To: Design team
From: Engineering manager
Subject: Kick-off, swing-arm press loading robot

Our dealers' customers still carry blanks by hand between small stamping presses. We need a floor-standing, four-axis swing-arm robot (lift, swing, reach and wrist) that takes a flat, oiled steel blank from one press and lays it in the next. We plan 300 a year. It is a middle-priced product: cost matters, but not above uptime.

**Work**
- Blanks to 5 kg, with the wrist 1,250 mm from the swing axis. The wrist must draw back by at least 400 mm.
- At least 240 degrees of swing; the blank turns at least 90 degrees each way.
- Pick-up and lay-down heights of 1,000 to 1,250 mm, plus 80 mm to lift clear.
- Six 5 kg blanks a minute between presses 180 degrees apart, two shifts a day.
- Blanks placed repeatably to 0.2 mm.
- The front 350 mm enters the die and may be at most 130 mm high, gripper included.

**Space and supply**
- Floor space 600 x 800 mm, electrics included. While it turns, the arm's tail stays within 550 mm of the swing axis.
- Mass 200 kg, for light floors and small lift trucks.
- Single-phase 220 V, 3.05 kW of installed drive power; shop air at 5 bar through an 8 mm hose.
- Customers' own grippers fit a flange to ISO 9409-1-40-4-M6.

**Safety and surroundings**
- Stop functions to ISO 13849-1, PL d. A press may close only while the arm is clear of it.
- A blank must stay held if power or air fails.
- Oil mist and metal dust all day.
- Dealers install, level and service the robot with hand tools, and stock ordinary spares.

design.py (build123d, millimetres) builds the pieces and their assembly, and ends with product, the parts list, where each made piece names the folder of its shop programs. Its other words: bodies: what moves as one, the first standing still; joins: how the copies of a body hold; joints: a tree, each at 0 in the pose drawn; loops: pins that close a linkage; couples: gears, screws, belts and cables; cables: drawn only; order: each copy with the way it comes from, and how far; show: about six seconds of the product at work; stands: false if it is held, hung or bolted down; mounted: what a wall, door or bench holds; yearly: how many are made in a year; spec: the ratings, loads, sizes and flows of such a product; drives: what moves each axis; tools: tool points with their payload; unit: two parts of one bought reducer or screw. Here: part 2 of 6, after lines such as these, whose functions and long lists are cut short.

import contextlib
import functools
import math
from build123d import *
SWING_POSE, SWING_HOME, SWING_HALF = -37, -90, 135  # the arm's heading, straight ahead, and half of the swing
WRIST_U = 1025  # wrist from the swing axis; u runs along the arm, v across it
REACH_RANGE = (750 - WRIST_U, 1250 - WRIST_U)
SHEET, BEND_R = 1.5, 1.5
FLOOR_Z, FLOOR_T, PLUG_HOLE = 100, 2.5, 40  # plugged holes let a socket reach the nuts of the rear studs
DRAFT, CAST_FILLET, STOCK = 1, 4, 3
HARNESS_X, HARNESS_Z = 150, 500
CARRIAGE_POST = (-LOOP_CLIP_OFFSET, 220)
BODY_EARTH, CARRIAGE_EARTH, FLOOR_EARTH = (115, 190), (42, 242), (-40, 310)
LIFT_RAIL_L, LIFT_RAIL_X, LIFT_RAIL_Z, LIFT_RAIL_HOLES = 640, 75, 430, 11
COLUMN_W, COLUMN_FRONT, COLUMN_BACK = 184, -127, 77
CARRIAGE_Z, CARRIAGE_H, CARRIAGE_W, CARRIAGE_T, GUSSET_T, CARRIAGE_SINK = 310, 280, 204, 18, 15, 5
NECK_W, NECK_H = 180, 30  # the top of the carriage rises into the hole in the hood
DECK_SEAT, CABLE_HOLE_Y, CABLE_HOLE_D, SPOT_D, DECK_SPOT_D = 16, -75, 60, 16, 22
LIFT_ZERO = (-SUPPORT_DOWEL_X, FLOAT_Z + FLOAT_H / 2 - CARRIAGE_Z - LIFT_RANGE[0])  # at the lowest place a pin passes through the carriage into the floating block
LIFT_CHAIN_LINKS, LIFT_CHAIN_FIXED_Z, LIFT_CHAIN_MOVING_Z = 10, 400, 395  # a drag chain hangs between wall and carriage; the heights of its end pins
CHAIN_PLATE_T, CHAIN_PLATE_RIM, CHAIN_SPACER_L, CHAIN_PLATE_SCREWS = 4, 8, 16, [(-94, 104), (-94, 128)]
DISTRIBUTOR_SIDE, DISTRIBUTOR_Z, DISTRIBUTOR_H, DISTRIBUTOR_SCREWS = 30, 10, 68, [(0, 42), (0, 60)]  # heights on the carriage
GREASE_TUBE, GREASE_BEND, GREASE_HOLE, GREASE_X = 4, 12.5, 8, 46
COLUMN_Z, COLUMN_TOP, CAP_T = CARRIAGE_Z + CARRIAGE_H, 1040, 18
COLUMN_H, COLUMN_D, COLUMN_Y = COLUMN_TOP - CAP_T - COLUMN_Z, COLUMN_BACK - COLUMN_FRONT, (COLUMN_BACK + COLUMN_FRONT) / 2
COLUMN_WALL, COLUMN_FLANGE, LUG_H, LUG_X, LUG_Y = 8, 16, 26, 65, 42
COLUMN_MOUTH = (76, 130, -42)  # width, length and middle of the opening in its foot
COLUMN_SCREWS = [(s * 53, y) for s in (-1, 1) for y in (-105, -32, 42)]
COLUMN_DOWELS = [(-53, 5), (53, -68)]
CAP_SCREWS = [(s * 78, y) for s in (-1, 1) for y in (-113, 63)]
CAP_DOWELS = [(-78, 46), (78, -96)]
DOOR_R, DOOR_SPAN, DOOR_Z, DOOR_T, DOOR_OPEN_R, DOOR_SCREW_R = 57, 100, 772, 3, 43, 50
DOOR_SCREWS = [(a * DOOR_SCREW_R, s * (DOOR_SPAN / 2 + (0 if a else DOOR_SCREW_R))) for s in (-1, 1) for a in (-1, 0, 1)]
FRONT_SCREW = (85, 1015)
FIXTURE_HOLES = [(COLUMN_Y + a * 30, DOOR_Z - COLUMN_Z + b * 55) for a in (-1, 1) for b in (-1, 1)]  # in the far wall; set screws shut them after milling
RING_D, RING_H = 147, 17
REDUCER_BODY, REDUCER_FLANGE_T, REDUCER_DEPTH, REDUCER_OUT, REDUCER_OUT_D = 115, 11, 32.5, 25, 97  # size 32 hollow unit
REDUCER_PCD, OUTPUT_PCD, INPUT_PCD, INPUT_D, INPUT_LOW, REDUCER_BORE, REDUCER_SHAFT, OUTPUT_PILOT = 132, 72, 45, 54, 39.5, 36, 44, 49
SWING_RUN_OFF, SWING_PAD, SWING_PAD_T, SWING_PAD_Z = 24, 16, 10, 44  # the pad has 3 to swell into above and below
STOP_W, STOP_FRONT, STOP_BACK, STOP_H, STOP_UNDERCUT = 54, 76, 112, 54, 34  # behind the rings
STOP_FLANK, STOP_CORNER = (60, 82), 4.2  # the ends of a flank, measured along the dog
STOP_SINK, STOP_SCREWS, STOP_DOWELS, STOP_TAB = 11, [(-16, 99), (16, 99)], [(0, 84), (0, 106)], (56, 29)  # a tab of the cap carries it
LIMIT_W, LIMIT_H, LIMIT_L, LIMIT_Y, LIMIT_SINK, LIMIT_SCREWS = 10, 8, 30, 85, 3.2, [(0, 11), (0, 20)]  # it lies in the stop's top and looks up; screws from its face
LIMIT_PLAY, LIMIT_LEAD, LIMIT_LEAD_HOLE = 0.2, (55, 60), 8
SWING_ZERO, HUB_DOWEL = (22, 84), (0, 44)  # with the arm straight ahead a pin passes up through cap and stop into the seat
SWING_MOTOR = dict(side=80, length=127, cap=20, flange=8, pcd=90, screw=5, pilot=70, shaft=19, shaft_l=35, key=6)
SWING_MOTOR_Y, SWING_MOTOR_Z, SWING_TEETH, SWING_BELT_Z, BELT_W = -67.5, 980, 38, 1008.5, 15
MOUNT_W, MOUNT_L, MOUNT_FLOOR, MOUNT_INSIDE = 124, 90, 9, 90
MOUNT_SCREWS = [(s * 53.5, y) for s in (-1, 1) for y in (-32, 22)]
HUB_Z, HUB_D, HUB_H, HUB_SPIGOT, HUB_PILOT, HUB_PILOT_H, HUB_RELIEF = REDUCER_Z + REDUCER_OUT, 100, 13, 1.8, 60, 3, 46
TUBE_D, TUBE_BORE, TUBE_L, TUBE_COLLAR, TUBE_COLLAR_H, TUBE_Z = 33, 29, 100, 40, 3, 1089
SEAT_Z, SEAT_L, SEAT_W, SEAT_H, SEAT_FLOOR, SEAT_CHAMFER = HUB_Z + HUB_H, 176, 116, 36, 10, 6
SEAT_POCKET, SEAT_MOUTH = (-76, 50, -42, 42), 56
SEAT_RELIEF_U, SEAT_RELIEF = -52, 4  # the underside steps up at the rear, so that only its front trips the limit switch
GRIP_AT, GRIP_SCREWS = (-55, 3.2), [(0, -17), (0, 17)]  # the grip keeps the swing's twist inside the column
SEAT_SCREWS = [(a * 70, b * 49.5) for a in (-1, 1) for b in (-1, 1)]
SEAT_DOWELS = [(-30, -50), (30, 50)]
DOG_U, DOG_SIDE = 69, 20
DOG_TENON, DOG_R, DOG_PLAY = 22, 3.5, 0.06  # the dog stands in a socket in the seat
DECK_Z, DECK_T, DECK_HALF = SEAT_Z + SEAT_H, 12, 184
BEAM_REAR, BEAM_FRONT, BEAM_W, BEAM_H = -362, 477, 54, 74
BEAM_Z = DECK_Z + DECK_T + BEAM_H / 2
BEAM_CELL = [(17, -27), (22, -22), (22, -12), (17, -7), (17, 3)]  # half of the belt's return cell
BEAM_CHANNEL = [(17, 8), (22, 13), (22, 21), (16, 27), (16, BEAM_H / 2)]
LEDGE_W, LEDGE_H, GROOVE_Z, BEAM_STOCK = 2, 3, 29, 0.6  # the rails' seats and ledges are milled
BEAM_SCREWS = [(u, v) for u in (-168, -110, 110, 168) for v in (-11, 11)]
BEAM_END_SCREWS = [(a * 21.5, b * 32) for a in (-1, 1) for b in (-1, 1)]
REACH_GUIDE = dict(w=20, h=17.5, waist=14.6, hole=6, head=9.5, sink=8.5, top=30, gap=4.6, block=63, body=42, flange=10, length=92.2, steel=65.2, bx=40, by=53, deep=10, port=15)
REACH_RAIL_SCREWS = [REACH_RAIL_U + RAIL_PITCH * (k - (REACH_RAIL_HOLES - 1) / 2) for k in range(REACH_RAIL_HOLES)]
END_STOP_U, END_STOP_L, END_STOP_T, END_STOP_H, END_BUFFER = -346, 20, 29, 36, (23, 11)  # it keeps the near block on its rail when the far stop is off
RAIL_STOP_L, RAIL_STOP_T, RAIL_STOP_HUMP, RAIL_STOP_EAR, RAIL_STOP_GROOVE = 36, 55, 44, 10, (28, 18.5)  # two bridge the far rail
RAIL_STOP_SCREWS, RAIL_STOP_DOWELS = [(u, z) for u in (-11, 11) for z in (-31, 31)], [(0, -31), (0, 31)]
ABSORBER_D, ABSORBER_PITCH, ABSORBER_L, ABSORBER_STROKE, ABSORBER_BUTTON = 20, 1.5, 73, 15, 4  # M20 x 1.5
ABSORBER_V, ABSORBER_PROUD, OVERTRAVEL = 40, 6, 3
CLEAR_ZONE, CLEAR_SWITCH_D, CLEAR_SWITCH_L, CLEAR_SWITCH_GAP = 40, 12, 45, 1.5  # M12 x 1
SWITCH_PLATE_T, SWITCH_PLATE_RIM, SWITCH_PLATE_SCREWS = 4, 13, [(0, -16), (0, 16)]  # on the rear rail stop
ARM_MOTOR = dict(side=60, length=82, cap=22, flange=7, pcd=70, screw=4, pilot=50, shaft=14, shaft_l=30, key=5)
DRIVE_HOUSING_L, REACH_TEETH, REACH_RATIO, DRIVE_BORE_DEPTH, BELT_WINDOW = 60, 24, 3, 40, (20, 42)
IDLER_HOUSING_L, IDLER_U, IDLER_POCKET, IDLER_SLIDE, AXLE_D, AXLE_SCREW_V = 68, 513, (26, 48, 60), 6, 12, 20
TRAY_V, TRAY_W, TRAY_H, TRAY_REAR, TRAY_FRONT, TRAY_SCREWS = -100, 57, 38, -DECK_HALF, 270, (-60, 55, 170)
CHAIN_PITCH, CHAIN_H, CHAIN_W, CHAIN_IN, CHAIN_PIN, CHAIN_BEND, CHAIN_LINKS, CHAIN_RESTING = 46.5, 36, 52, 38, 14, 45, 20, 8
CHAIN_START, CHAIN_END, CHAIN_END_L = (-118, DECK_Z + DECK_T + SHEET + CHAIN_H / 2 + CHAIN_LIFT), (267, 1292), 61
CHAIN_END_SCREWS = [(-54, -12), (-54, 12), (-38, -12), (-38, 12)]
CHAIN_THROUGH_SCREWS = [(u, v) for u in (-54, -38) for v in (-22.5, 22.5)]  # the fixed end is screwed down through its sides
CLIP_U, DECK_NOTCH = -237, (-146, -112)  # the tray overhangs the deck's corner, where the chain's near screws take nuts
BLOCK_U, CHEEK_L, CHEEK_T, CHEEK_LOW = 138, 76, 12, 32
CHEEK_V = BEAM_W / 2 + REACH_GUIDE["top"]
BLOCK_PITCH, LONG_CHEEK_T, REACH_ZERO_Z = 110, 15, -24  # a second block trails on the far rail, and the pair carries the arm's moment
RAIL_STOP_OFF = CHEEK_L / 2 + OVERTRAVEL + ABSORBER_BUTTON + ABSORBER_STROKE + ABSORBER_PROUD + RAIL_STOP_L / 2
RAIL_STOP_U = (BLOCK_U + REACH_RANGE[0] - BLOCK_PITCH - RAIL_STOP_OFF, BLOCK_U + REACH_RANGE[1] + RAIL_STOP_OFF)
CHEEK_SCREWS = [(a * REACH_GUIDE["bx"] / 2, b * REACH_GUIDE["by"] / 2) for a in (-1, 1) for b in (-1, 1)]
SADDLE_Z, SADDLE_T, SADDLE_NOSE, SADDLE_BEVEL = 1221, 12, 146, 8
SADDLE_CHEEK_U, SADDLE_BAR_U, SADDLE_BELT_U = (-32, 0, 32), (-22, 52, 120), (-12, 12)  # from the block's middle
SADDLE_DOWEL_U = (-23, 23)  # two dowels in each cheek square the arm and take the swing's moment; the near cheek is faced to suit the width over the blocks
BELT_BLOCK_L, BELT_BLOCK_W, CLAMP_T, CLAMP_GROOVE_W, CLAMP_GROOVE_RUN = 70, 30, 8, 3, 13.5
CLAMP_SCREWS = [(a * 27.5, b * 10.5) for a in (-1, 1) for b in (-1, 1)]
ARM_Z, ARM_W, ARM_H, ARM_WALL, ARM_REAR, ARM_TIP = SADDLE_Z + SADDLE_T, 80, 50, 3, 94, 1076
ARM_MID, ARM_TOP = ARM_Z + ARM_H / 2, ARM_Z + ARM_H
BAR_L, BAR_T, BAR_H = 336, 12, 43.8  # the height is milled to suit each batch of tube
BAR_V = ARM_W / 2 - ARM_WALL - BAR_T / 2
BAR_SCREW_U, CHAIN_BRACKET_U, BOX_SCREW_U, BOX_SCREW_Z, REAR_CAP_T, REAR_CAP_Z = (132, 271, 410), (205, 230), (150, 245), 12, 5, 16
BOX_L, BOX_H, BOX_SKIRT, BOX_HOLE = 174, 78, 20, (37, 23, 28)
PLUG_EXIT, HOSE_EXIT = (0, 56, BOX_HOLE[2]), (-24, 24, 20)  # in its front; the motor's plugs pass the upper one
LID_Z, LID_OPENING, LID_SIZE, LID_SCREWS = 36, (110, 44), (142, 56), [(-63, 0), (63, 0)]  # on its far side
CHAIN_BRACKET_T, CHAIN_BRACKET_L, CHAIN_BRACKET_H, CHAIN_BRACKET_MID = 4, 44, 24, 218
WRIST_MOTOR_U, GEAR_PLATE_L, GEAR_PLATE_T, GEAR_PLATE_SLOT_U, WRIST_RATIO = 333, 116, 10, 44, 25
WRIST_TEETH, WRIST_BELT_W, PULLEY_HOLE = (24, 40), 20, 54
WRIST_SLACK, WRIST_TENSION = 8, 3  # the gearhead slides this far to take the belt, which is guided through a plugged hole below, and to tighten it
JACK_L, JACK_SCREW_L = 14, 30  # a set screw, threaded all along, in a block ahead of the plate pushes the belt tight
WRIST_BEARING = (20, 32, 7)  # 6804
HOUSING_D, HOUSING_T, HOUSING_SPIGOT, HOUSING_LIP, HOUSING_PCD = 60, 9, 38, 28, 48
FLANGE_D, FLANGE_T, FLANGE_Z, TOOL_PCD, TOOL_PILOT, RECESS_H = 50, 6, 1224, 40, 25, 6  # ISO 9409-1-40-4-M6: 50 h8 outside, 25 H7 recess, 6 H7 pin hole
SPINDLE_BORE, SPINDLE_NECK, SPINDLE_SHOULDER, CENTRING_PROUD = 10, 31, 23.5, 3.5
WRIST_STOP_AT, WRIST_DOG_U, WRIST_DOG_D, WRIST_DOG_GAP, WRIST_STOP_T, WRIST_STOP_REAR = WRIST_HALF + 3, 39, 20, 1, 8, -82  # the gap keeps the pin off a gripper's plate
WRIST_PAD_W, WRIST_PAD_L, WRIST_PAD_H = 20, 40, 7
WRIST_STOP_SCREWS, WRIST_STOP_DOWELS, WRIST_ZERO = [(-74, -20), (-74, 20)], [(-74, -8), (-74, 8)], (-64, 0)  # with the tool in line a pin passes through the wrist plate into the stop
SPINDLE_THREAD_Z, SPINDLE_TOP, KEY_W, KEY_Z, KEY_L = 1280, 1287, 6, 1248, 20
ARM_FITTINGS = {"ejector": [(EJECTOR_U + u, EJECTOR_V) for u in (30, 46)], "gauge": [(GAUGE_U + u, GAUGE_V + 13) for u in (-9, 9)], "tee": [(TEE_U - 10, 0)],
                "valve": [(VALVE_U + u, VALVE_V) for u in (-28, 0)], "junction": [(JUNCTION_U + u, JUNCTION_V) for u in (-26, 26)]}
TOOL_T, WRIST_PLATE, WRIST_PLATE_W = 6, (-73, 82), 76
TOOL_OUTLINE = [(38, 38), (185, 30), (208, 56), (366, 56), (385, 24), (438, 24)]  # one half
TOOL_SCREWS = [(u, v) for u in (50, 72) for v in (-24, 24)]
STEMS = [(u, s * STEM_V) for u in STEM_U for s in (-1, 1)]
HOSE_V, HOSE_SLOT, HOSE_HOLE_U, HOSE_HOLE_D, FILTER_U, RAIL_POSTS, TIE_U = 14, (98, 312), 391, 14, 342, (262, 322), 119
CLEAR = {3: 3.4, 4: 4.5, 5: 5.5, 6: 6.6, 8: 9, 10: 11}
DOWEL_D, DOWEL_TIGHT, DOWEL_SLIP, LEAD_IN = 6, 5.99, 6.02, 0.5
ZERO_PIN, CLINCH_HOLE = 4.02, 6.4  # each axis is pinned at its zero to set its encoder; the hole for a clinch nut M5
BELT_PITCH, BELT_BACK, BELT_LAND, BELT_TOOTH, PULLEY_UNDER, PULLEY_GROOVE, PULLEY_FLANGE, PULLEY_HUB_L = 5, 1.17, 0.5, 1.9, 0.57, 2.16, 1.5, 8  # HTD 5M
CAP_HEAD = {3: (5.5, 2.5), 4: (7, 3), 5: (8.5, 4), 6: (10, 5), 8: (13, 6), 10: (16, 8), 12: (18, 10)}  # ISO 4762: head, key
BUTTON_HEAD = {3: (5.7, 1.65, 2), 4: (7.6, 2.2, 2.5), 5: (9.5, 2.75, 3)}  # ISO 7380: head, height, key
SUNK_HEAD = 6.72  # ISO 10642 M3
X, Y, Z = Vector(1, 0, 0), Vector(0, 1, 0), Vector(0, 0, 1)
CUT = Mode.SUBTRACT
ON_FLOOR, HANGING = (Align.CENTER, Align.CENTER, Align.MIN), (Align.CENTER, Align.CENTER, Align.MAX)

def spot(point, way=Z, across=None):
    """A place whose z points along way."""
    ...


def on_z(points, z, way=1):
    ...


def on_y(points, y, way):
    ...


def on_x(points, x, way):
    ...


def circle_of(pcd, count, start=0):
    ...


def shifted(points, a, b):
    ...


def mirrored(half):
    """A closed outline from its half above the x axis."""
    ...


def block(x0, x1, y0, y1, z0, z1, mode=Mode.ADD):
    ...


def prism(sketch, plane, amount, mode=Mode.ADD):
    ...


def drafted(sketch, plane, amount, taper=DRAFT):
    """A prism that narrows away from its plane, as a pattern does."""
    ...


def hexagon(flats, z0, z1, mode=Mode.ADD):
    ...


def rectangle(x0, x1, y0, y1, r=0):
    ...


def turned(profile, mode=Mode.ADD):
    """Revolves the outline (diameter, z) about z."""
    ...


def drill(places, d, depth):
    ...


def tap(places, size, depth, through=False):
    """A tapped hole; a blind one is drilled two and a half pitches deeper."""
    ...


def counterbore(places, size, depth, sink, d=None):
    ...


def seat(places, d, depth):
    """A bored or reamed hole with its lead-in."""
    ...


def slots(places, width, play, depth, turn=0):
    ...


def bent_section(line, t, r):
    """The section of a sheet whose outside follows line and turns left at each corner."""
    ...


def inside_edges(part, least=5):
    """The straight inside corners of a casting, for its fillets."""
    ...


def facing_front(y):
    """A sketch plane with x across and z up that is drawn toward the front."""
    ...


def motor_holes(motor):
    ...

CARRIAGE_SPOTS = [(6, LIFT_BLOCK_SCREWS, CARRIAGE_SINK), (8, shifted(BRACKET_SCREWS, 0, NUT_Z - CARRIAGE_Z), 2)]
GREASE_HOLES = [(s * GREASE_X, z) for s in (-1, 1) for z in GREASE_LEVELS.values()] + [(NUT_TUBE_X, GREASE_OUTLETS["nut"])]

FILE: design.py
def carriage_casting():
    """Back plate, deck and two gussets as poured, parted at the plate's back."""
    parting, face = facing_front(COLUMN_BACK + STOCK), COLUMN_BACK - CARRIAGE_T
    lean = (COLUMN_D + STOCK) * math.tan(math.radians(DRAFT))
    low, high = CARRIAGE_H - CARRIAGE_T - lean, CARRIAGE_H + 2 + lean
    with BuildPart() as casting:
        for s in (-1, 1):
            drafted(rectangle(s * LIFT_RAIL_X - GUSSET_T / 2, s * LIFT_RAIL_X + GUSSET_T / 2, 12, CARRIAGE_H - 5), facing_front(face), COLUMN_D - 30)
        with BuildSketch(Plane.YZ):
            Polygon((face, 12), (face, CARRIAGE_H), (COLUMN_FRONT + 20, CARRIAGE_H), (COLUMN_FRONT + 20, low - 12), (face - 12, 16), align=None)
        extrude(amount=CARRIAGE_W / 2, both=True, mode=Mode.INTERSECT)
        drafted(rectangle(-CARRIAGE_W / 2, CARRIAGE_W / 2, 0, high), parting, CARRIAGE_T + STOCK)
        drafted(rectangle(-COLUMN_W / 2 - lean, COLUMN_W / 2 + lean, low, high), parting, COLUMN_D + STOCK)
        fillet(inside_edges(casting.part), CAST_FILLET)
    return casting.part


def make_lift_carriage():
    face = COLUMN_BACK - CARRIAGE_T
    with BuildPart() as carriage:
        add(carriage_casting())
        block(-CARRIAGE_W, CARRIAGE_W, COLUMN_BACK, COLUMN_BACK + 2 * STOCK, -10, CARRIAGE_H + 10, CUT)
        block(-CARRIAGE_W, CARRIAGE_W, COLUMN_FRONT - 10, COLUMN_BACK, CARRIAGE_H, CARRIAGE_H + 10, CUT)
        for s in (-1, 1):
            block(s * NECK_W / 2, s * CARRIAGE_W, COLUMN_FRONT - 10, COLUMN_BACK, CARRIAGE_H - NECK_H, CARRIAGE_H, CUT)
        for size, places, sink in CARRIAGE_SPOTS:
            drill(on_y(places, face - CAST_FILLET, -1), SPOT_D, CAST_FILLET + sink)
            drill(on_y(places, face, -1), CLEAR[size], CARRIAGE_T)
        drill(on_z(COLUMN_SCREWS, CARRIAGE_H - 24, -1), DECK_SPOT_D, 24 - DECK_SEAT)
        drill(on_z(COLUMN_SCREWS, CARRIAGE_H), CLEAR[8], 24)
        drill(on_z([(0, CABLE_HOLE_Y)], CARRIAGE_H), CABLE_HOLE_D, 24)
        seat(on_z(COLUMN_DOWELS, CARRIAGE_H), DOWEL_TIGHT, 24)
        for size, places in ((6, [CARRIAGE_POST, *CHAIN_PLATE_SCREWS]), (5, DISTRIBUTOR_SCREWS), (4, [CARRIAGE_EARTH])):
            tap(on_y(places, COLUMN_BACK, 1), size, CARRIAGE_T, through=True)
        drill(on_y(GREASE_HOLES, COLUMN_BACK, 1), GREASE_HOLE, CARRIAGE_T)
        drill(on_y([LIFT_ZERO], COLUMN_BACK, 1), ZERO_PIN, CARRIAGE_T)
    return carriage.part


CHAIN_PLATE_TAPS = [(v - HARNESS_X, LIFT_CHAIN_MOVING_Z - CARRIAGE_Z - u) for u, v in CHAIN_END_SCREWS]


def make_chain_plate():
    (x, low), high = CHAIN_PLATE_SCREWS[0], max(z for _, z in CHAIN_PLATE_TAPS)
    with BuildPart() as plate:
        prism(rectangle(-HARNESS_X - CHAIN_W / 2, x + CHAIN_PLATE_RIM, low - CHAIN_PLATE_RIM, high + CHAIN_PLATE_RIM, 4), Plane.XY, CHAIN_PLATE_T)
        drill(on_z(CHAIN_PLATE_SCREWS, CHAIN_PLATE_T), CLEAR[6], CHAIN_PLATE_T)
        tap(on_z(CHAIN_PLATE_TAPS, CHAIN_PLATE_T), 4, CHAIN_PLATE_T, through=True)
    return plate.part


# ================================================================ column and swing
def column_core(prints=0):
    """The room in the column, with the mouths in its two ends; prints lengthens them."""
    x, y0, y1 = COLUMN_W / 2 - COLUMN_WALL, COLUMN_FRONT + COLUMN_WALL, COLUMN_BACK - COLUMN_WALL
    w, length, y = COLUMN_MOUTH
    with BuildSketch() as mouth:
        add(rectangle(-x, x, y0, y1))
        with Locations(*[(s * COLUMN_W / 2, end) for s in (-1, 1) for end in (COLUMN_FRONT, COLUMN_BACK)]):
            Rectangle(COLUMN_W - 2 * LUG_X, 2 * LUG_Y, mode=CUT)
        fillet(mouth.vertices(), 6)
    with BuildPart() as core:
        prism(rectangle(-x, x, y0, y1, 8), Plane.XY.offset(COLUMN_FLANGE), COLUMN_H - COLUMN_FLANGE - LUG_H)
        fillet(core.edges().group_by(Axis.Z)[0], CAST_FILLET)
        prism(mouth.sketch, Plane.XY.offset(COLUMN_H - LUG_H), LUG_H + prints)
        prism(rectangle(-w / 2, w / 2, y - length / 2, y + length / 2, 20), Plane.XY.offset(-prints), COLUMN_FLANGE + prints)
    return core.part


def make_column():
    door = spot((-COLUMN_W / 2, COLUMN_Y, DOOR_Z - COLUMN_Z), -X, -Y)
    with BuildPart() as column:
        block(-COLUMN_W / 2, COLUMN_W / 2, COLUMN_FRONT, COLUMN_BACK, 0, COLUMN_H)
        add(column_core(), mode=CUT)
        slots([door], 2 * DOOR_R + 1, DOOR_SPAN, DOOR_T, 90)
        slots([door], 2 * DOOR_OPEN_R, DOOR_SPAN, COLUMN_WALL, 90)
        tap([door * p for p in on_z(DOOR_SCREWS, -DOOR_T)], 3, COLUMN_WALL - DOOR_T, through=True)
        tap(on_x(FIXTURE_HOLES, COLUMN_W / 2, 1), 8, COLUMN_WALL, through=True)
        tap(on_z(COLUMN_SCREWS, 0, -1), 8, COLUMN_FLANGE, through=True)
        seat(on_z(COLUMN_DOWELS, 0, -1), DOWEL_SLIP, COLUMN_FLANGE)
        tap(on_z(CAP_SCREWS, COLUMN_H), 8, 18)
        seat(on_z(CAP_DOWELS, COLUMN_H), DOWEL_TIGHT, 14)
        tap(on_y([(FRONT_SCREW[0], FRONT_SCREW[1] - COLUMN_Z)], COLUMN_FRONT, -1), 3, 7)
    return column.part


def make_access_cover():
    with BuildPart() as cover:
        with BuildSketch():
            SlotCenterToCenter(DOOR_SPAN, 2 * DOOR_R, rotation=90)
        extrude(amount=DOOR_T)
        with Locations(*on_z(DOOR_SCREWS, DOOR_T)):
            CounterSinkHole(CLEAR[3] / 2, SUNK_HEAD / 2, counter_sink_angle=90)
    return cover.part


REDUCER_SCREWS, OUTPUT_SCREWS, INPUT_SCREWS = circle_of(REDUCER_PCD, 12), circle_of(OUTPUT_PCD, 12, 15), circle_of(INPUT_PCD, 6)


def make_column_cap():
    with BuildPart() as cap:
        with BuildSketch() as outline:
            half = [(COLUMN_FRONT, COLUMN_W / 2), (COLUMN_BACK, COLUMN_W / 2), (COLUMN_BACK, STOP_TAB[0]), (STOP_BACK + 1, STOP_TAB[1])]
            Polygon(*[(x, y) for y, x in mirrored(half)[::-1]], align=None)
            fillet([v for v in outline.vertices() if abs(abs(v.X) - STOP_TAB[0]) < 1], 10)
            fillet([v for v in outline.vertices() if abs(v.X) > COLUMN_W / 2 - 1 or v.Y > STOP_BACK], 1.5)
        extrude(amount=CAP_T)
        tap(on_z(STOP_SCREWS, CAP_T), 10, CAP_T, through=True)
        seat(on_z(STOP_DOWELS, CAP_T), DOWEL_TIGHT, CAP_T)
        drill(on_z([SWING_ZERO], CAP_T), CLEAR[4], CAP_T)
        drill(on_z([LIMIT_LEAD], CAP_T), LIMIT_LEAD_HOLE, CAP_T)
        seat(on_z([(0, 0)], CAP_T), REDUCER_BODY + 0.05, CAP_T)
        tap(on_z(REDUCER_SCREWS, CAP_T), 5, CAP_T, through=True)
        counterbore(on_z(CAP_SCREWS, CAP_T), 8, CAP_T, 9)
        tap(on_z(shifted(MOUNT_SCREWS, 0, SWING_MOTOR_Y), 0, -1), 6, 13)
        seat(on_z(CAP_DOWELS, 0, -1), DOWEL_SLIP, 12)
    return cap.part


DOG_AT_STOP = Rot(0, 0, SWING_HOME + SWING_HALF + SWING_RUN_OFF)
flank_point = lambda u: (DOG_AT_STOP * Pos(u, DOG_SIDE / 2 + SWING_PAD_T)).position
STOP_LEAN = math.tan(math.radians(180 - SWING_HALF - SWING_RUN_OFF))
STOP_SEATS = [spot((s * flank_point(DOG_U).X, flank_point(DOG_U).Y, SWING_PAD_Z), Vector(s, -STOP_LEAN, 0), Z) for s in (-1, 1)]
LIMIT_GROOVE = (LIMIT_Y - LIMIT_W / 2, STOP_BACK + LIMIT_W)


def make_swing_stop():
    """A block with a finger that reaches over the reducer's flange, with a pad on each flank and the limit switch in its top."""
    nose, root = map(flank_point, STOP_FLANK)
    half = [(nose.Y, nose.X), (root.Y, root.X), (root.Y - (STOP_W / 2 - root.X) * STOP_LEAN, STOP_W / 2), (STOP_BACK, STOP_W / 2)]
    with BuildPart() as stop:
        block(-STOP_W / 2, STOP_W / 2, STOP_FRONT, STOP_BACK, 0, STOP_UNDERCUT)
        with BuildSketch(Plane.XY.offset(STOP_UNDERCUT)) as finger:
            Polygon(*[(x, y) for y, x in mirrored(half)[::-1]], align=None)
            fillet([v for v in finger.vertices() if abs(v.Y - root.Y) < 0.1], STOP_CORNER)
        extrude(amount=STOP_H - STOP_UNDERCUT)
        slots(on_z([(0, sum(LIMIT_GROOVE) / 2)], STOP_H), LIMIT_W + LIMIT_PLAY, LIMIT_GROOVE[1] - LIMIT_GROOVE[0], LIMIT_H, 90)
        tap(on_z(shifted(LIMIT_SCREWS, 0, LIMIT_Y), STOP_H - LIMIT_H), 3, 7)
        counterbore(on_z(STOP_SCREWS, STOP_H), 10, STOP_H, STOP_SINK)
        seat(on_z(STOP_DOWELS, 0, -1), DOWEL_SLIP, 10)
        drill(on_z([SWING_ZERO], 0, -1), ZERO_PIN, STOP_H)
        drill(on_z([SWING_ZERO], 0, -1), CLEAR[4], STOP_UNDERCUT)
    return stop.part


def make_reducer_ring():
    bore, c = REDUCER_BODY + 0.05, LEAD_IN
    with BuildPart() as ring:
        turned([(bore, 0), (RING_D, 0), (RING_D, RING_H - c), (RING_D - 2 * c, RING_H), (bore + 2 * c, RING_H), (bore, RING_H - c)])
        drill(on_z(REDUCER_SCREWS, RING_H), CLEAR[5], RING_H)
    return ring.part


MOUNT_H = COLUMN_TOP - CAP_T - SWING_MOTOR_Z


def make_swing_motor_mount():
    with BuildPart() as mount:
        block(-MOUNT_W / 2, MOUNT_W / 2, -MOUNT_L / 2, MOUNT_L / 2, 0, MOUNT_H)
        block(-MOUNT_INSIDE / 2, MOUNT_INSIDE / 2, -MOUNT_L / 2, MOUNT_L / 2, MOUNT_FLOOR, MOUNT_H, CUT)
        seat(on_z([(0, 0)], 0, -1), SWING_MOTOR["pilot"], MOUNT_FLOOR)
        tap(on_z(motor_holes(SWING_MOTOR), 0, -1), 5, MOUNT_FLOOR, through=True)
        drill(on_z(MOUNT_SCREWS, 0, -1), 8.5, MOUNT_H)  # oversize, to tighten the belt
    return mount.part


COLLAR_SEAT = TUBE_Z - HUB_Z


def make_output_hub():
    c, top = LEAD_IN, HUB_H + HUB_PILOT_H
    spigot, pilot = OUTPUT_PILOT - 0.04, HUB_PILOT - 0.04
    with BuildPart() as hub:
        turned([(HUB_RELIEF, -HUB_SPIGOT), (spigot - 2 * c, -HUB_SPIGOT), (spigot, c - HUB_SPIGOT), (spigot, 0), (HUB_D, 0), (HUB_D, HUB_H), (pilot, HUB_H), (pilot, top - c), (pilot - 2 * c, top),
                (HUB_PILOT - 8, top), (TUBE_COLLAR + 1, COLLAR_SEAT + TUBE_COLLAR_H), (TUBE_COLLAR + 1, COLLAR_SEAT), (TUBE_D + 2 * c, COLLAR_SEAT), (TUBE_D, COLLAR_SEAT - c), (TUBE_D, 1.5), (HUB_RELIEF, 1.5)])
        drill(on_z(OUTPUT_SCREWS, HUB_H), CLEAR[5], HUB_H)
        seat(on_z([HUB_DOWEL], HUB_H), DOWEL_TIGHT, HUB_H)
    return hub.part


TUBE_SEAT, TUBE_SHANK, TUBE_BARB, TUBE_SEAT_L = TUBE_D + 0.08, TUBE_D - 0.6, TUBE_D + 0.8, 5.8  # the barb snaps out under the hub


def make_cable_tube():
    with BuildPart() as tube:
        turned([(TUBE_BORE, -TUBE_L), (TUBE_SHANK, -TUBE_L), (TUBE_SHANK, -9), (TUBE_BARB, -TUBE_SEAT_L - 0.5), (TUBE_BARB, -TUBE_SEAT_L), (TUBE_SEAT, -TUBE_SEAT_L),
                (TUBE_SEAT, 0), (TUBE_COLLAR, 0), (TUBE_COLLAR, TUBE_COLLAR_H), (TUBE_BORE + 6, TUBE_COLLAR_H), (TUBE_BORE, 0)])
    return tube.part


def dog_socket():
    half = (DOG_SIDE + DOG_PLAY) / 2
    return rectangle(DOG_U - half, DOG_U + half, -half, half, DOG_R - 0.3)


def make_arm_seat():
    with BuildPart() as seat_block:
        block(-SEAT_L / 2, SEAT_L / 2, -SEAT_W / 2, SEAT_W / 2, 0, SEAT_H)
        chamfer(seat_block.edges().filter_by(Axis.Z), SEAT_CHAMFER)
        prism(rectangle(*SEAT_POCKET, 14), Plane.XY.offset(SEAT_FLOOR), SEAT_H, CUT)
        block(-SEAT_L / 2, 0, -SEAT_MOUTH / 2, SEAT_MOUTH / 2, SEAT_FLOOR, SEAT_H, CUT)  # the cables leave at the rear
        block(-SEAT_L / 2, SEAT_RELIEF_U, -SEAT_W / 2, SEAT_W / 2, 0, SEAT_RELIEF, CUT)
        drill(on_z([(-SWING_ZERO[1], SWING_ZERO[0])], SEAT_FLOOR), ZERO_PIN, SEAT_FLOOR)
        seat(on_z([(0, 0)], 0, -1), HUB_PILOT, SEAT_FLOOR)
        counterbore(on_z(OUTPUT_SCREWS, SEAT_FLOOR), 5, SEAT_FLOOR, 5.5)
        prism(dog_socket(), Plane.XY, DOG_TENON, CUT)
        counterbore(on_z([(DOG_U, 0)], SEAT_H), 6, SEAT_H, 6.5)
        seat(on_z([HUB_DOWEL], 0, -1), DOWEL_SLIP, 7.5)
        tap(on_z(SEAT_SCREWS, SEAT_H), 6, 13)
        tap(on_z(shifted(GRIP_SCREWS, *GRIP_AT), SEAT_FLOOR), 4, SEAT_FLOOR, through=True)
        seat(on_z(SEAT_DOWELS, SEAT_H), DOWEL_TIGHT, 14)
    return seat_block.part


def make_stop_dog():
    with BuildPart() as dog:
        half = DOG_SIDE / 2
        prism(rectangle(-half, half, -half, half, DOG_R), Plane.XY.offset(-DOG_SIDE), DOG_SIDE + DOG_TENON)
        tap(on_z([(0, 0)], DOG_TENON), 6, 15)
    return dog.part


# ================================================================ reach
CHAIN_FIXED_SCREWS = shifted(CHAIN_THROUGH_SCREWS, CHAIN_START[0], TRAY_V)


def make_deck():
    near, side = TRAY_V - TRAY_W / 2, SEAT_W / 2
    with BuildPart() as deck:
        with BuildSketch() as outline:
            Polygon((-DECK_HALF, DECK_NOTCH[1]), DECK_NOTCH, (DECK_NOTCH[0], near), (DECK_HALF, near), (DECK_HALF, BEAM_W / 2),
                    (SEAT_L / 2, side), (-SEAT_L / 2, side), (-DECK_HALF, BEAM_W / 2), align=None)
            fillet(outline.vertices(), 4)
            for s in (-1, 1):  # lightening windows
                add(rectangle(s * 100, s * 165, -68, -34, 8), mode=CUT)
        extrude(amount=DECK_T)
        counterbore(on_z(SEAT_SCREWS, DECK_T), 6, DECK_T, 6.5)
        counterbore(on_z(BEAM_SCREWS, 0, -1), 6, DECK_T, 6.5)
        seat(on_z(SEAT_DOWELS, 0, -1), DOWEL_SLIP, DECK_T)
        tap(on_z([(u, TRAY_V) for u in TRAY_SCREWS] + CHAIN_FIXED_SCREWS[1::2], DECK_T), 4, DECK_T, through=True)
    return deck.part


def beam_outline(stock=0):
    """The extrusion's outside with its open channel, and its closed cell, as (v, z); stock lies on the rails' seats and ledges."""
    w, h, ledge = BEAM_W / 2, BEAM_H / 2, -REACH_GUIDE["w"] / 2
    groove = lambda z: [(w, z - 1), (w - 0.8, z), (w, z + 1)]
    rail_seat = [(w + stock, ledge + stock), (w + stock, -ledge), (w, -ledge)] if stock else [(w, ledge)]
    half = [(w - 1, -h), (w, 1 - h), *groove(-GROOVE_Z), (w, ledge - LEDGE_H), (w + LEDGE_W, ledge - LEDGE_H), (w + LEDGE_W, ledge + stock), *rail_seat, *groove(GROOVE_Z), (w, h - 1), (w - 1, h), *BEAM_CHANNEL[::-1]]
    both = lambda points: points + [(-v, z) for v, z in points[::-1]]
    return both(half), both(BEAM_CELL)

def make_beam():
    outside, cell = beam_outline()
    with BuildPart() as beam:
        with BuildSketch(Plane.YZ.offset(BEAM_REAR)):
            Polygon(*outside, align=None)
            Polygon(*cell, align=None, mode=CUT)
        extrude(amount=BEAM_FRONT - BEAM_REAR)
        for s, more in ((-1, [END_STOP_U]), (1, [])):
            tap(on_y([(u, 0) for u in REACH_RAIL_SCREWS + more], s * BEAM_W / 2, s), 5, BEAM_W / 2 - BEAM_CELL[-1][0], through=True)
        lip = BEAM_W / 2 - BEAM_CHANNEL[-1][0]
        for u in RAIL_STOP_U:  # the upper holes pass through the channel's lip
            for hole in shifted(RAIL_STOP_SCREWS, u, 0):
                tap(on_y([hole], BEAM_W / 2, 1), 6, lip + (hole[1] < 0), through=hole[1] > 0)
            seat(on_y(shifted(RAIL_STOP_DOWELS, u, 0), BEAM_W / 2, 1), DOWEL_TIGHT, lip)
        drill(on_y([(BLOCK_U + REACH_RANGE[0] - BLOCK_PITCH / 2, REACH_ZERO_Z)], BEAM_W / 2, 1), ZERO_PIN, 4)  # retracted, a pin passes through the long cheek into it
        floor = BEAM_H / 2 + BEAM_CELL[0][1]
        tap(on_z(BEAM_SCREWS, -BEAM_H / 2, -1), 6, floor, through=True)
        tap(on_z([(CLIP_U, -12)], -BEAM_H / 2, -1), 4, floor, through=True)
        tap(on_x(BEAM_END_SCREWS, BEAM_REAR, -1) + on_x(BEAM_END_SCREWS, BEAM_FRONT, 1), 4, 12)
    return beam.part


END_SCREW_GRIP, END_SCREW_SINK = 50, 7.4


def make_drive_housing():
    half, (w, h) = DRIVE_HOUSING_L / 2, BELT_WINDOW
    with BuildPart() as housing:
        Box(DRIVE_HOUSING_L, BEAM_W, BEAM_H)
        seat(on_y([(0, 0)], -BEAM_W / 2, -1), ARM_MOTOR["pilot"], DRIVE_BORE_DEPTH)
        prism(rectangle(-w / 2, w / 2, -h / 2, h / 2, 3.2), Plane.YZ.offset(half), -18, CUT)
        drill(on_y(motor_holes(ARM_MOTOR), -BEAM_W / 2, -1), CLEAR[5], BEAM_W)
        counterbore(on_x(BEAM_END_SCREWS, -half, -1), 4, DRIVE_HOUSING_L, DRIVE_HOUSING_L - END_SCREW_GRIP, END_SCREW_SINK)
    return housing.part


IDLER_AT = IDLER_U - BEAM_FRONT
AXLE_SCREWS = [(-AXLE_SCREW_V, 0), (AXLE_SCREW_V, 0)]


def make_idler_housing():
    w, h, depth = IDLER_POCKET
    with BuildPart() as housing:
        block(0, IDLER_HOUSING_L, -BEAM_W / 2, BEAM_W / 2, -BEAM_H / 2, BEAM_H / 2)
        prism(rectangle(-w / 2, w / 2, -h / 2, h / 2, 8.5), Plane.YZ, depth, CUT)
        slots(on_y([(IDLER_AT, 0)], -BEAM_W / 2, -1), AXLE_D, IDLER_SLIDE, BEAM_W)
        counterbore(on_x(BEAM_END_SCREWS, IDLER_HOUSING_L, 1), 4, IDLER_HOUSING_L, IDLER_HOUSING_L - END_SCREW_GRIP, END_SCREW_SINK)
        counterbore(on_x(AXLE_SCREWS, IDLER_HOUSING_L, 1), 5, IDLER_HOUSING_L - IDLER_AT, 5)
    return housing.part


AXLE_FIT = AXLE_D - 0.01


def make_idler_axle():
    half, c = BEAM_W / 2, LEAD_IN
    with BuildPart() as axle:
        turned([(0, -half), (AXLE_FIT - 2 * c, -half), (AXLE_FIT, c - half), (AXLE_FIT, half - c), (AXLE_FIT - 2 * c, half), (0, half)])
        tap(on_x([(0, v) for v, _ in AXLE_SCREWS], AXLE_D / 2, 1), 5, AXLE_D, through=True)
    return axle.part


@functools.cache
def make_end_stop():
    ledge = -REACH_GUIDE["w"] / 2
    with BuildPart() as stop:
        block(-END_STOP_L / 2, END_STOP_L / 2, -END_STOP_T, 0, -END_STOP_H / 2, END_STOP_H / 2)
        for s in (-1, 1):  # either groove takes the beam's ledge
            block(-END_STOP_L / 2, END_STOP_L / 2, -LEDGE_W - 0.5, 0, s * (ledge + 0.2), s * (ledge - LEDGE_H - 0.6), CUT)
        counterbore(on_y([(0, 0)], -END_STOP_T, -1), 5, END_STOP_T, 9)
        tap(on_x([(-END_BUFFER[0], s * END_BUFFER[1]) for s in (-1, 1)], END_STOP_L / 2, 1), 4, 10)
    return stop.part


@functools.cache
def make_rail_stop():
    half, (width, depth) = RAIL_STOP_L / 2, RAIL_STOP_GROOVE
    with BuildPart() as stop:
        block(-half, half, -RAIL_STOP_EAR, 0, -BEAM_H / 2, BEAM_H / 2)
        block(-half, half, -RAIL_STOP_T, 0, -RAIL_STOP_HUMP / 2, RAIL_STOP_HUMP / 2)
        block(-half, half, -depth, 0, -width / 2, width / 2, CUT)
        drill(on_y(RAIL_STOP_SCREWS, 0, 1), CLEAR[6], RAIL_STOP_EAR)
        seat(on_y(RAIL_STOP_DOWELS, 0, 1), DOWEL_SLIP, RAIL_STOP_EAR)
        drill(on_x([(-ABSORBER_V, 0)], half, 1), ABSORBER_D, RAIL_STOP_L)  # M20 x 1.5
        tap(on_y(SWITCH_PLATE_SCREWS, -RAIL_STOP_T, -1), 4, 10)
    return stop.part


CLEAR_SWITCH_AT = RAIL_STOP_OFF - CHEEK_L / 2 + CLEAR_ZONE  # from the rear rail stop


def make_switch_plate():
    rim = SWITCH_PLATE_RIM
    with BuildPart() as plate:
        with BuildSketch() as outline:
            Polygon(*mirrored([(-rim, RAIL_STOP_HUMP / 2), (RAIL_STOP_L / 2, RAIL_STOP_HUMP / 2), (CLEAR_SWITCH_AT + rim, rim)]), align=None)
            fillet(outline.vertices(), 4)
        extrude(amount=SWITCH_PLATE_T)
        drill(on_z(SWITCH_PLATE_SCREWS, SWITCH_PLATE_T), CLEAR[4], SWITCH_PLATE_T)
        drill(on_z([(CLEAR_SWITCH_AT, 0)], SWITCH_PLATE_T), CLEAR_SWITCH_D + 0.5, SWITCH_PLATE_T)
    return plate.part


def make_chain_tray():
    half = TRAY_W / 2
    with BuildPart() as tray:
        prism(bent_section([(-half, TRAY_H), (-half, 0), (half, 0), (half, TRAY_H)], SHEET, 1), Plane.YZ.offset(TRAY_REAR), TRAY_FRONT - TRAY_REAR)
        drill(on_z([(u, 0) for u in TRAY_SCREWS] + shifted(CHAIN_THROUGH_SCREWS, CHAIN_START[0], 0), SHEET), CLEAR[4], SHEET)
    return tray.part


# ================================================================ saddle, upper arm, wrist and tool
CHEEK_TOP, CHEEK_MID = SADDLE_Z - BEAM_Z, CHEEK_V + CHEEK_T / 2
SADDLE_CHEEK_SCREWS = [(u, s * CHEEK_MID) for u in SADDLE_CHEEK_U for s in (-1, 1)]
SADDLE_DOWELS = {s: [(u, s * CHEEK_MID) for u in SADDLE_DOWEL_U] for s in (-1, 1)}
SADDLE_BAR_SCREWS = [(u, s * BAR_V) for u in SADDLE_BAR_U for s in (-1, 1)]
SADDLE_BELT_SCREWS = [(u, 0) for u in SADDLE_BELT_U]
GEAR_PLATE_SCREWS = [(a * GEAR_PLATE_SLOT_U, b * BAR_V) for a in (-1, 1) for b in (-1, 1)]
JACK_U = WRIST_MOTOR_U + GEAR_PLATE_L / 2 + WRIST_SLACK + 1 + JACK_L / 2
JACK_SCREWS = [(0, s * BAR_V) for s in (-1, 1)]
REAR_CAP_SCREWS = [(a * BAR_V, b * REAR_CAP_Z) for a in (-1, 1) for b in (-1, 1)]
HOUSING_SCREWS, FLANGE_SCREWS = circle_of(HOUSING_PCD, 4), circle_of(TOOL_PCD, 4, 45)
pitch_radius = lambda teeth: teeth * BELT_PITCH / math.tau
BELT_TOP = BEAM_Z + pitch_radius(REACH_TEETH) + BELT_BACK
BELT_BLOCK_H = round(SADDLE_Z - BELT_TOP, 1)


@functools.cache
def make_cheek():
    with BuildPart() as cheek:
        block(-CHEEK_L / 2, CHEEK_L / 2, -CHEEK_LOW - 2, CHEEK_TOP, 0, CHEEK_T)
        counterbore(on_z(CHEEK_SCREWS, CHEEK_T), 6, CHEEK_T, 6)
        tap(on_y([(u, CHEEK_T / 2) for u in SADDLE_CHEEK_U], CHEEK_TOP, 1), 5, 12)
        seat(on_y([(u, CHEEK_T / 2) for u in SADDLE_DOWEL_U], CHEEK_TOP, 1), DOWEL_TIGHT, 7)
    return cheek.part


LONG_CHEEK_SCREWS = CHEEK_SCREWS + shifted(CHEEK_SCREWS, BLOCK_PITCH, 0)


def make_long_cheek():
    front, rear, edge = -CHEEK_L / 2, BLOCK_PITCH + CHEEK_L / 2, CHEEK_LOW + 2
    with BuildPart() as cheek:
        with BuildSketch() as outline:
            Polygon((front, -edge), (rear, -edge), (rear, edge), (20 - front, edge), (-front, CHEEK_TOP), (front, CHEEK_TOP), align=None)
            fillet([v for v in outline.vertices() if abs(v.X - 20 + front) < 1], 10)
        extrude(amount=LONG_CHEEK_T)
        counterbore(on_z(LONG_CHEEK_SCREWS, LONG_CHEEK_T), 6, LONG_CHEEK_T, LONG_CHEEK_T - CHEEK_T + 6)
        tap(on_y([(u, CHEEK_T / 2) for u in SADDLE_CHEEK_U], CHEEK_TOP, 1), 5, 12)
        seat(on_y([(u, CHEEK_T / 2) for u in SADDLE_DOWEL_U], CHEEK_TOP, 1), DOWEL_TIGHT, 7)
        drill(on_z([(BLOCK_PITCH / 2, REACH_ZERO_Z)], LONG_CHEEK_T), ZERO_PIN, LONG_CHEEK_T)
    return cheek.part


def make_saddle():
    wide = CHEEK_V + CHEEK_T
    with BuildPart() as saddle:
        with BuildSketch() as outline:
            Polygon(*mirrored([(-CHEEK_L / 2, wide), (CHEEK_L / 2, wide), (CHEEK_L / 2, ARM_W / 2), (SADDLE_NOSE, ARM_W / 2)]), align=None)
            fillet([v for v in outline.vertices() if abs(v.X - CHEEK_L / 2) < 1 and abs(v.Y) < wide - 1], 10)
        extrude(amount=SADDLE_T)
        chamfer(saddle.edges().group_by(Axis.X)[-1].sort_by(Axis.Z)[0], SADDLE_BEVEL)
        counterbore(on_z(SADDLE_CHEEK_SCREWS + SADDLE_BELT_SCREWS, SADDLE_T), 5, SADDLE_T, 5.5)
        counterbore(on_z(SADDLE_BAR_SCREWS, 0, -1), 6, SADDLE_T, 6.5)
        seat(on_z(SADDLE_DOWELS[-1] + SADDLE_DOWELS[1], 0, -1), DOWEL_SLIP, SADDLE_T)
    return saddle.part


def make_belt_block():
    with BuildPart() as clamp:
        Box(BELT_BLOCK_L, BELT_BLOCK_W, BELT_BLOCK_H, align=HANGING)
        counterbore(on_z(CLAMP_SCREWS, 0), 4, BELT_BLOCK_H, 4.5)
        tap(on_z(SADDLE_BELT_SCREWS, 0), 5, 12)
    return clamp.part


CLAMP_GROOVES = BELT_BLOCK_L // BELT_PITCH + 1


def make_belt_clamp():
    """It takes the teeth of both ends of the reach belt, HTD 5M."""
    with BuildPart() as groove:
        with BuildSketch():
            SlotCenterToCenter(CLAMP_GROOVE_RUN, CLAMP_GROOVE_W, rotation=90)
        extrude(amount=-PULLEY_GROOVE)
        fillet(groove.edges().group_by(Axis.Z)[0], CLAMP_GROOVE_W / 2 - 0.01)
    with BuildPart() as clamp:
        Box(BELT_BLOCK_L, BELT_BLOCK_W, CLAMP_T, align=HANGING)
        with GridLocations(BELT_PITCH, 1, CLAMP_GROOVES, 1):
            add(groove.part, mode=CUT)
        tap(on_z(CLAMP_SCREWS, 0), 4, CLAMP_T, through=True)
    return clamp.part


def make_upper_arm():
    w, h = ARM_W / 2, ARM_H / 2
    with BuildPart() as arm:
        prism(rectangle(-w, w, -h, h), Plane.YZ.offset(ARM_REAR), ARM_TIP - ARM_REAR)
        block(ARM_REAR, ARM_TIP, ARM_WALL - w, w - ARM_WALL, ARM_WALL - h, h - ARM_WALL, CUT)
        for s in (-1, 1):
            drill(on_z([(WRIST_U, 0)], s * h, s), HOUSING_SPIGOT, ARM_WALL)
            drill(on_z(shifted(HOUSING_SCREWS, WRIST_U, 0), s * h, s), CLEAR[4], ARM_WALL)
            drill(on_z(shifted(SADDLE_BELT_SCREWS, BLOCK_U, 0), s * h, s), 11, ARM_WALL)  # for the key
            drill(on_y([(u, 0) for u in BAR_SCREW_U], s * w, s), CLEAR[3], ARM_WALL)
        slots(on_z([(WRIST_MOTOR_U + (WRIST_SLACK - WRIST_TENSION) / 2, 0)], h), PULLEY_HOLE, WRIST_SLACK + WRIST_TENSION, ARM_WALL)
        drill(on_z([(WRIST_MOTOR_U, 0)], -h, -1), PLUG_HOLE, ARM_WALL)
        tap(on_z(shifted(WRIST_STOP_SCREWS, WRIST_U, 0), -h, -1), 4, ARM_WALL, through=True)
        seat(on_z(shifted(WRIST_STOP_DOWELS, WRIST_U, 0), -h, -1), DOWEL_SLIP, ARM_WALL)
        drill(on_z(shifted(GEAR_PLATE_SCREWS, WRIST_MOTOR_U, 0) + shifted(JACK_SCREWS, JACK_U, 0), h), CLEAR[5], ARM_WALL)
        drill(on_z(shifted(SADDLE_BAR_SCREWS, BLOCK_U, 0), -h, -1), CLEAR[6], ARM_WALL)
        drill(on_y([(u, 0) for u in CHAIN_BRACKET_U], -w, -1), CLEAR[5], ARM_WALL)
        drill(on_y([(u, BOX_SCREW_Z) for u in BOX_SCREW_U], w, 1), CLEAR[4], ARM_WALL)
        tap(on_z([p for places in ARM_FITTINGS.values() for p in places], h), 3, ARM_WALL, through=True)
    return arm.part


@functools.cache
def make_arm_bar():
    low = ARM_WALL - ARM_H / 2
    with BuildPart() as bar:
        block(ARM_REAR, ARM_REAR + BAR_L, -BAR_T / 2, BAR_T / 2, low, low + BAR_H)
        tap(on_z([(BLOCK_U + u, 0) for u in SADDLE_BAR_U], low, -1), 6, 14)
        tap(on_z([(WRIST_MOTOR_U + s * GEAR_PLATE_SLOT_U, 0) for s in (-1, 1)] + [(JACK_U, 0)], low + BAR_H), 5, 14)
        tap(on_x([(0, s * REAR_CAP_Z) for s in (-1, 1)], ARM_REAR, -1), 4, 9)
        for size, places in ((3, [(u, 0) for u in BAR_SCREW_U]), (5, [(u, 0) for u in CHAIN_BRACKET_U]), (4, [(u, BOX_SCREW_Z) for u in BOX_SCREW_U])):
            tap(on_y(places, BAR_T / 2, 1), size, BAR_T, through=True)
    return bar.part


def make_rear_cap():
    with BuildPart() as cap:
        prism(rectangle(-ARM_W / 2, ARM_W / 2, -ARM_H / 2, ARM_H / 2, 2), Plane.XY, REAR_CAP_T)
        drill(on_z(REAR_CAP_SCREWS, REAR_CAP_T), CLEAR[4], REAR_CAP_T)
    return cap.part


def make_valve_box():
    near, far, bend = -ARM_W / 2, ARM_W / 2 + SHEET, BEND_R + SHEET
    with BuildPart() as box:
        prism(bent_section([(far, -BOX_SKIRT), (far, BOX_H), (near, BOX_H), (near, 0)], SHEET, BEND_R), Plane.YZ.offset(bend), BOX_L - 2 * bend)
        prism(bent_section([(BOX_L, 0), (BOX_L, BOX_H), (0, BOX_H), (0, 0)], SHEET, BEND_R), facing_front(far - bend), far - near - 2 * bend)
        block(0, BOX_L, near, near + SHEET, 0, BOX_H - bend - SHEET)  # the sides close the corners
        block(0, BOX_L, far - SHEET, far, -BOX_SKIRT, BOX_H - bend - SHEET)
        drill(on_y([BOX_HOLE[:2]], near, -1), BOX_HOLE[2], SHEET)
        for v, z, d in (PLUG_EXIT, HOSE_EXIT):
            drill(on_x([(v, z)], BOX_L, 1), d, SHEET)
        w, h = LID_OPENING
        prism(rectangle((BOX_L - w) / 2, (BOX_L + w) / 2, LID_Z - h / 2, LID_Z + h / 2, 6), facing_front(far), SHEET, CUT)
        drill(on_y(shifted(LID_SCREWS, BOX_L / 2, LID_Z), far, 1), CLINCH_HOLE, SHEET)
        drill(on_y([(u - ARM_REAR, BOX_SCREW_Z - ARM_H / 2) for u in BOX_SCREW_U], far, 1), CLEAR[4], SHEET)
    return box.part


def make_box_lid():
    w, h = LID_SIZE
    with BuildPart() as lid:
        prism(rectangle(-w / 2, w / 2, -h / 2, h / 2, 4), Plane.XY, SHEET)
        drill(on_z(LID_SCREWS, SHEET), CLEAR[5], SHEET)
    return lid.part


CHAIN_SHELF_Z = CHAIN_END[1] - CHAIN_H / 2
CHAIN_MOVING_SCREWS = shifted(CHAIN_END_SCREWS, CHAIN_END[0], TRAY_V)


def make_chain_bracket():
    t, reach = CHAIN_BRACKET_T, TRAY_V - CHAIN_W / 2 + ARM_W / 2
    with BuildPart() as bracket:
        prism(bent_section([(0, -CHAIN_BRACKET_H), (0, 0), (reach, 0)], t, t), Plane.YZ.offset(-CHAIN_BRACKET_L / 2), CHAIN_BRACKET_L)
        drill(on_y([(u - CHAIN_BRACKET_MID, ARM_MID - CHAIN_SHELF_Z) for u in CHAIN_BRACKET_U], 0, 1), CLEAR[5], t)
        tap(on_z(shifted(CHAIN_MOVING_SCREWS, -CHAIN_BRACKET_MID, ARM_W / 2), 0), 4, t, through=True)
    return bracket.part


def make_gearhead_plate():
    with BuildPart() as plate:
        prism(rectangle(-GEAR_PLATE_L / 2, GEAR_PLATE_L / 2, -ARM_W / 2, ARM_W / 2, 4), Plane.XY, GEAR_PLATE_T)
        seat(on_z([(0, 0)], GEAR_PLATE_T), ARM_MOTOR["pilot"], GEAR_PLATE_T)
        counterbore(on_z(motor_holes(ARM_MOTOR), 0, -1), 5, GEAR_PLATE_T, 5.5)
        slots(on_z(shifted(GEAR_PLATE_SCREWS, (WRIST_TENSION - WRIST_SLACK) / 2, 0), GEAR_PLATE_T), CLEAR[5], WRIST_SLACK + WRIST_TENSION, GEAR_PLATE_T)
    return plate.part


def make_jack_block():
    with BuildPart() as jack:
        Box(JACK_L, ARM_W, GEAR_PLATE_T, align=ON_FLOOR)
        counterbore(on_z(JACK_SCREWS, GEAR_PLATE_T), 5, GEAR_PLATE_T, 5.5)
        tap(on_x([(0, GEAR_PLATE_T / 2)], JACK_L / 2, 1), 5, JACK_L, through=True)
    return jack.part


SPIGOT_FIT = HOUSING_SPIGOT - 0.04


@functools.cache
def make_wrist_housing():
    c, (_, bore, width) = LEAD_IN, WRIST_BEARING
    with BuildPart() as housing:
        turned([(bore + 2 * c, -ARM_WALL), (SPIGOT_FIT - 2 * c, -ARM_WALL), (SPIGOT_FIT, c - ARM_WALL), (SPIGOT_FIT, 0), (HOUSING_D, 0), (HOUSING_D, HOUSING_T),
                (HOUSING_LIP, HOUSING_T), (HOUSING_LIP, width), (bore, width), (bore, c - ARM_WALL)])
        tap(on_z(HOUSING_SCREWS, HOUSING_T), 4, HOUSING_T, through=True)
    return housing.part


SPINDLE_SEAT, SPINDLE_END, SPINDLE_RELIEF = ARM_Z + ARM_WALL - FLANGE_Z, SPINDLE_TOP - FLANGE_Z, SPINDLE_THREAD_Z - FLANGE_Z
FLANGE_FIT, RECESS_FIT, CENTRING_SEAT, KEYWAY_DEPTH, THREAD_ROOT = FLANGE_D - 0.02, TOOL_PILOT + 0.01, TOOL_PILOT - 0.02, 3.5, 18.4


def make_wrist_spindle():
    c, d = LEAD_IN, WRIST_BEARING[0]
    with BuildPart() as spindle:
        turned([(SPINDLE_BORE, RECESS_H), (RECESS_FIT, RECESS_H), (RECESS_FIT, c), (RECESS_FIT + 2 * c, 0), (FLANGE_FIT, 0), (FLANGE_FIT, FLANGE_T), (SPINDLE_NECK, FLANGE_T),
                (SPINDLE_NECK, SPINDLE_SEAT - 1), (SPINDLE_SHOULDER, SPINDLE_SEAT - 1), (SPINDLE_SHOULDER, SPINDLE_SEAT), (d, SPINDLE_SEAT),
                (d, SPINDLE_RELIEF - 1), (THREAD_ROOT, SPINDLE_RELIEF - 1), (THREAD_ROOT, SPINDLE_RELIEF + 1), (d, SPINDLE_RELIEF + 1),
                (d, SPINDLE_END - 0.8), (d - 1.6, SPINDLE_END), (SPINDLE_BORE, SPINDLE_END)])  # M20 x 1 at the top
        prism(rectangle(-KEY_W / 2, KEY_W / 2, KEY_Z - FLANGE_Z, KEY_Z - FLANGE_Z + KEY_L, KEY_W / 2 - 0.01), Plane.YZ.offset(d / 2 - KEYWAY_DEPTH), 5, CUT)  # 6 P9
        root = WRIST_DOG_D / 2 - 1
        block(TOOL_PCD / 2, WRIST_DOG_U, -root, root, WRIST_DOG_GAP, FLANGE_T)  # the stop pin's root
        with Locations((WRIST_DOG_U, 0, WRIST_DOG_GAP)):
            Cylinder(WRIST_DOG_D / 2, WRIST_STOP_T - WRIST_DOG_GAP, align=ON_FLOOR)
        tap(on_z(FLANGE_SCREWS, FLANGE_T), 6, FLANGE_T, through=True)
        drill(on_z([(TOOL_PCD / 2, 0)], FLANGE_T), DOWEL_SLIP, FLANGE_T)
    return spindle.part


def pad_corner(out, on):
    """A point that lies out from the wrist's axis along the stop's direction, and on past the pin's side."""
    point = Vector(WRIST_DOG_U + out, WRIST_DOG_D / 2 + on).rotate(Axis.Z, WRIST_STOP_AT)
    return point.X, point.Y


def make_wrist_stop():
    inner, outer = pad_corner(-WRIST_PAD_W / 2, WRIST_PAD_L), pad_corner(WRIST_PAD_W / 2 + 2, WRIST_PAD_L)
    with BuildPart() as stop:
        with BuildSketch():
            Polygon(*mirrored([(WRIST_STOP_REAR, outer[1]), outer, inner]), align=None)
        extrude(amount=WRIST_STOP_T)
        counterbore(on_z(WRIST_STOP_SCREWS, 0, -1), 4, WRIST_STOP_T, 2.5)
        seat(on_z(WRIST_STOP_DOWELS, WRIST_STOP_T), DOWEL_TIGHT, WRIST_STOP_T)
        drill(on_z([WRIST_ZERO], WRIST_STOP_T), ZERO_PIN, WRIST_STOP_T)
    return stop.part


def make_wrist_plate():
    with BuildPart() as plate:
        prism(rectangle(*WRIST_PLATE, -WRIST_PLATE_W / 2, WRIST_PLATE_W / 2, 10), Plane.XY, TOOL_T)
        seat(on_z([(0, 0)], TOOL_T), CENTRING_SEAT, TOOL_T)
        seat(on_z([(TOOL_PCD / 2, 0)], TOOL_T), DOWEL_TIGHT, TOOL_T)
        drill(on_z([WRIST_ZERO], TOOL_T), ZERO_PIN, TOOL_T)
        drill(on_z(FLANGE_SCREWS, TOOL_T), CLEAR[6], TOOL_T)
        tap(on_z(TOOL_SCREWS + [(-u + 10, v) for u, v in TOOL_SCREWS], TOOL_T), 5, TOOL_T, through=True)  # the rear holes take a second tool
    return plate.part


FILTER_SCREW = (FILTER_U, HOSE_V + 12)


def make_tool_plate():
    with BuildPart() as plate:
        with BuildSketch() as outline:
            Polygon(*mirrored(TOOL_OUTLINE), align=None)
            fillet(outline.vertices(), 6)
        extrude(amount=TOOL_T)
        drill(on_z(TOOL_SCREWS, TOOL_T), CLEAR[5], TOOL_T)
        drill(on_z(STEMS, TOOL_T), 10.3, TOOL_T)
        drill(on_z([(u, 0) for u in RAIL_POSTS], TOOL_T), CLEAR[4], TOOL_T)
        drill(on_z([(HOSE_HOLE_U, HOSE_V)], TOOL_T), HOSE_HOLE_D, TOOL_T)
        slots(on_z([(sum(HOSE_SLOT) / 2, HOSE_V)], TOOL_T), 7, HOSE_SLOT[1] - HOSE_SLOT[0], TOOL_T)  # the hose lies in it
        tap(on_z([FILTER_SCREW, (TIE_U, HOSE_V - 9)], TOOL_T), 3, TOOL_T, through=True)
    return plate.part


# ================================================================ bought: fasteners and bearings
@functools.cache
def make_cap_screw(size, length):
    head, key = CAP_HEAD[size]
    with BuildPart() as screw:
        turned([(0, -length), (size, -length), (size, 0), (head, 0), (head, 0.9 * size), (head - 0.2 * size, size), (0, size)])
        hexagon(key, size / 2, size, CUT)
    return screw.part


@functools.cache
def make_button_screw(size, length):
    head, height, key = BUTTON_HEAD[size]
    with BuildPart() as screw:
        with BuildSketch(Plane.XZ):
            with BuildLine():
                Polyline((0.7 * key, height), (0, height), (0, -length), (size / 2, -length), (size / 2, 0), (head / 2, 0), (head / 2, 0.2 * height))
                RadiusArc((head / 2, 0.2 * height), (0.7 * key, height), -0.6 * head)
            make_face()
        revolve(axis=Axis.Z)
        hexagon(key, 0.3 * height, height, CUT)
    return screw.part


@functools.cache
def make_countersunk_screw():
    with BuildPart() as screw:  # ISO 10642 M3 x 8
        turned([(0, -8), (3, -8), (3, -1.86), (SUNK_HEAD, 0), (0, 0)])
        hexagon(2, -1.2, 0, CUT)
    return screw.part


@functools.cache
def make_set_screw(size, length):
    with BuildPart() as screw:  # ISO 4026
        turned([(0, -length), (size - 1.2, -length), (size, 0.6 - length), (size, 0), (0, 0)])
        hexagon(size / 2, -0.4 * size, 0, CUT)
    return screw.part


@functools.cache
def make_ring(bore, outside, height):
    """A washer, shim, sleeve or standoff."""
    with BuildPart() as ring:
        turned([(bore, 0), (outside, 0), (outside, height), (bore, height)])
    return ring.part
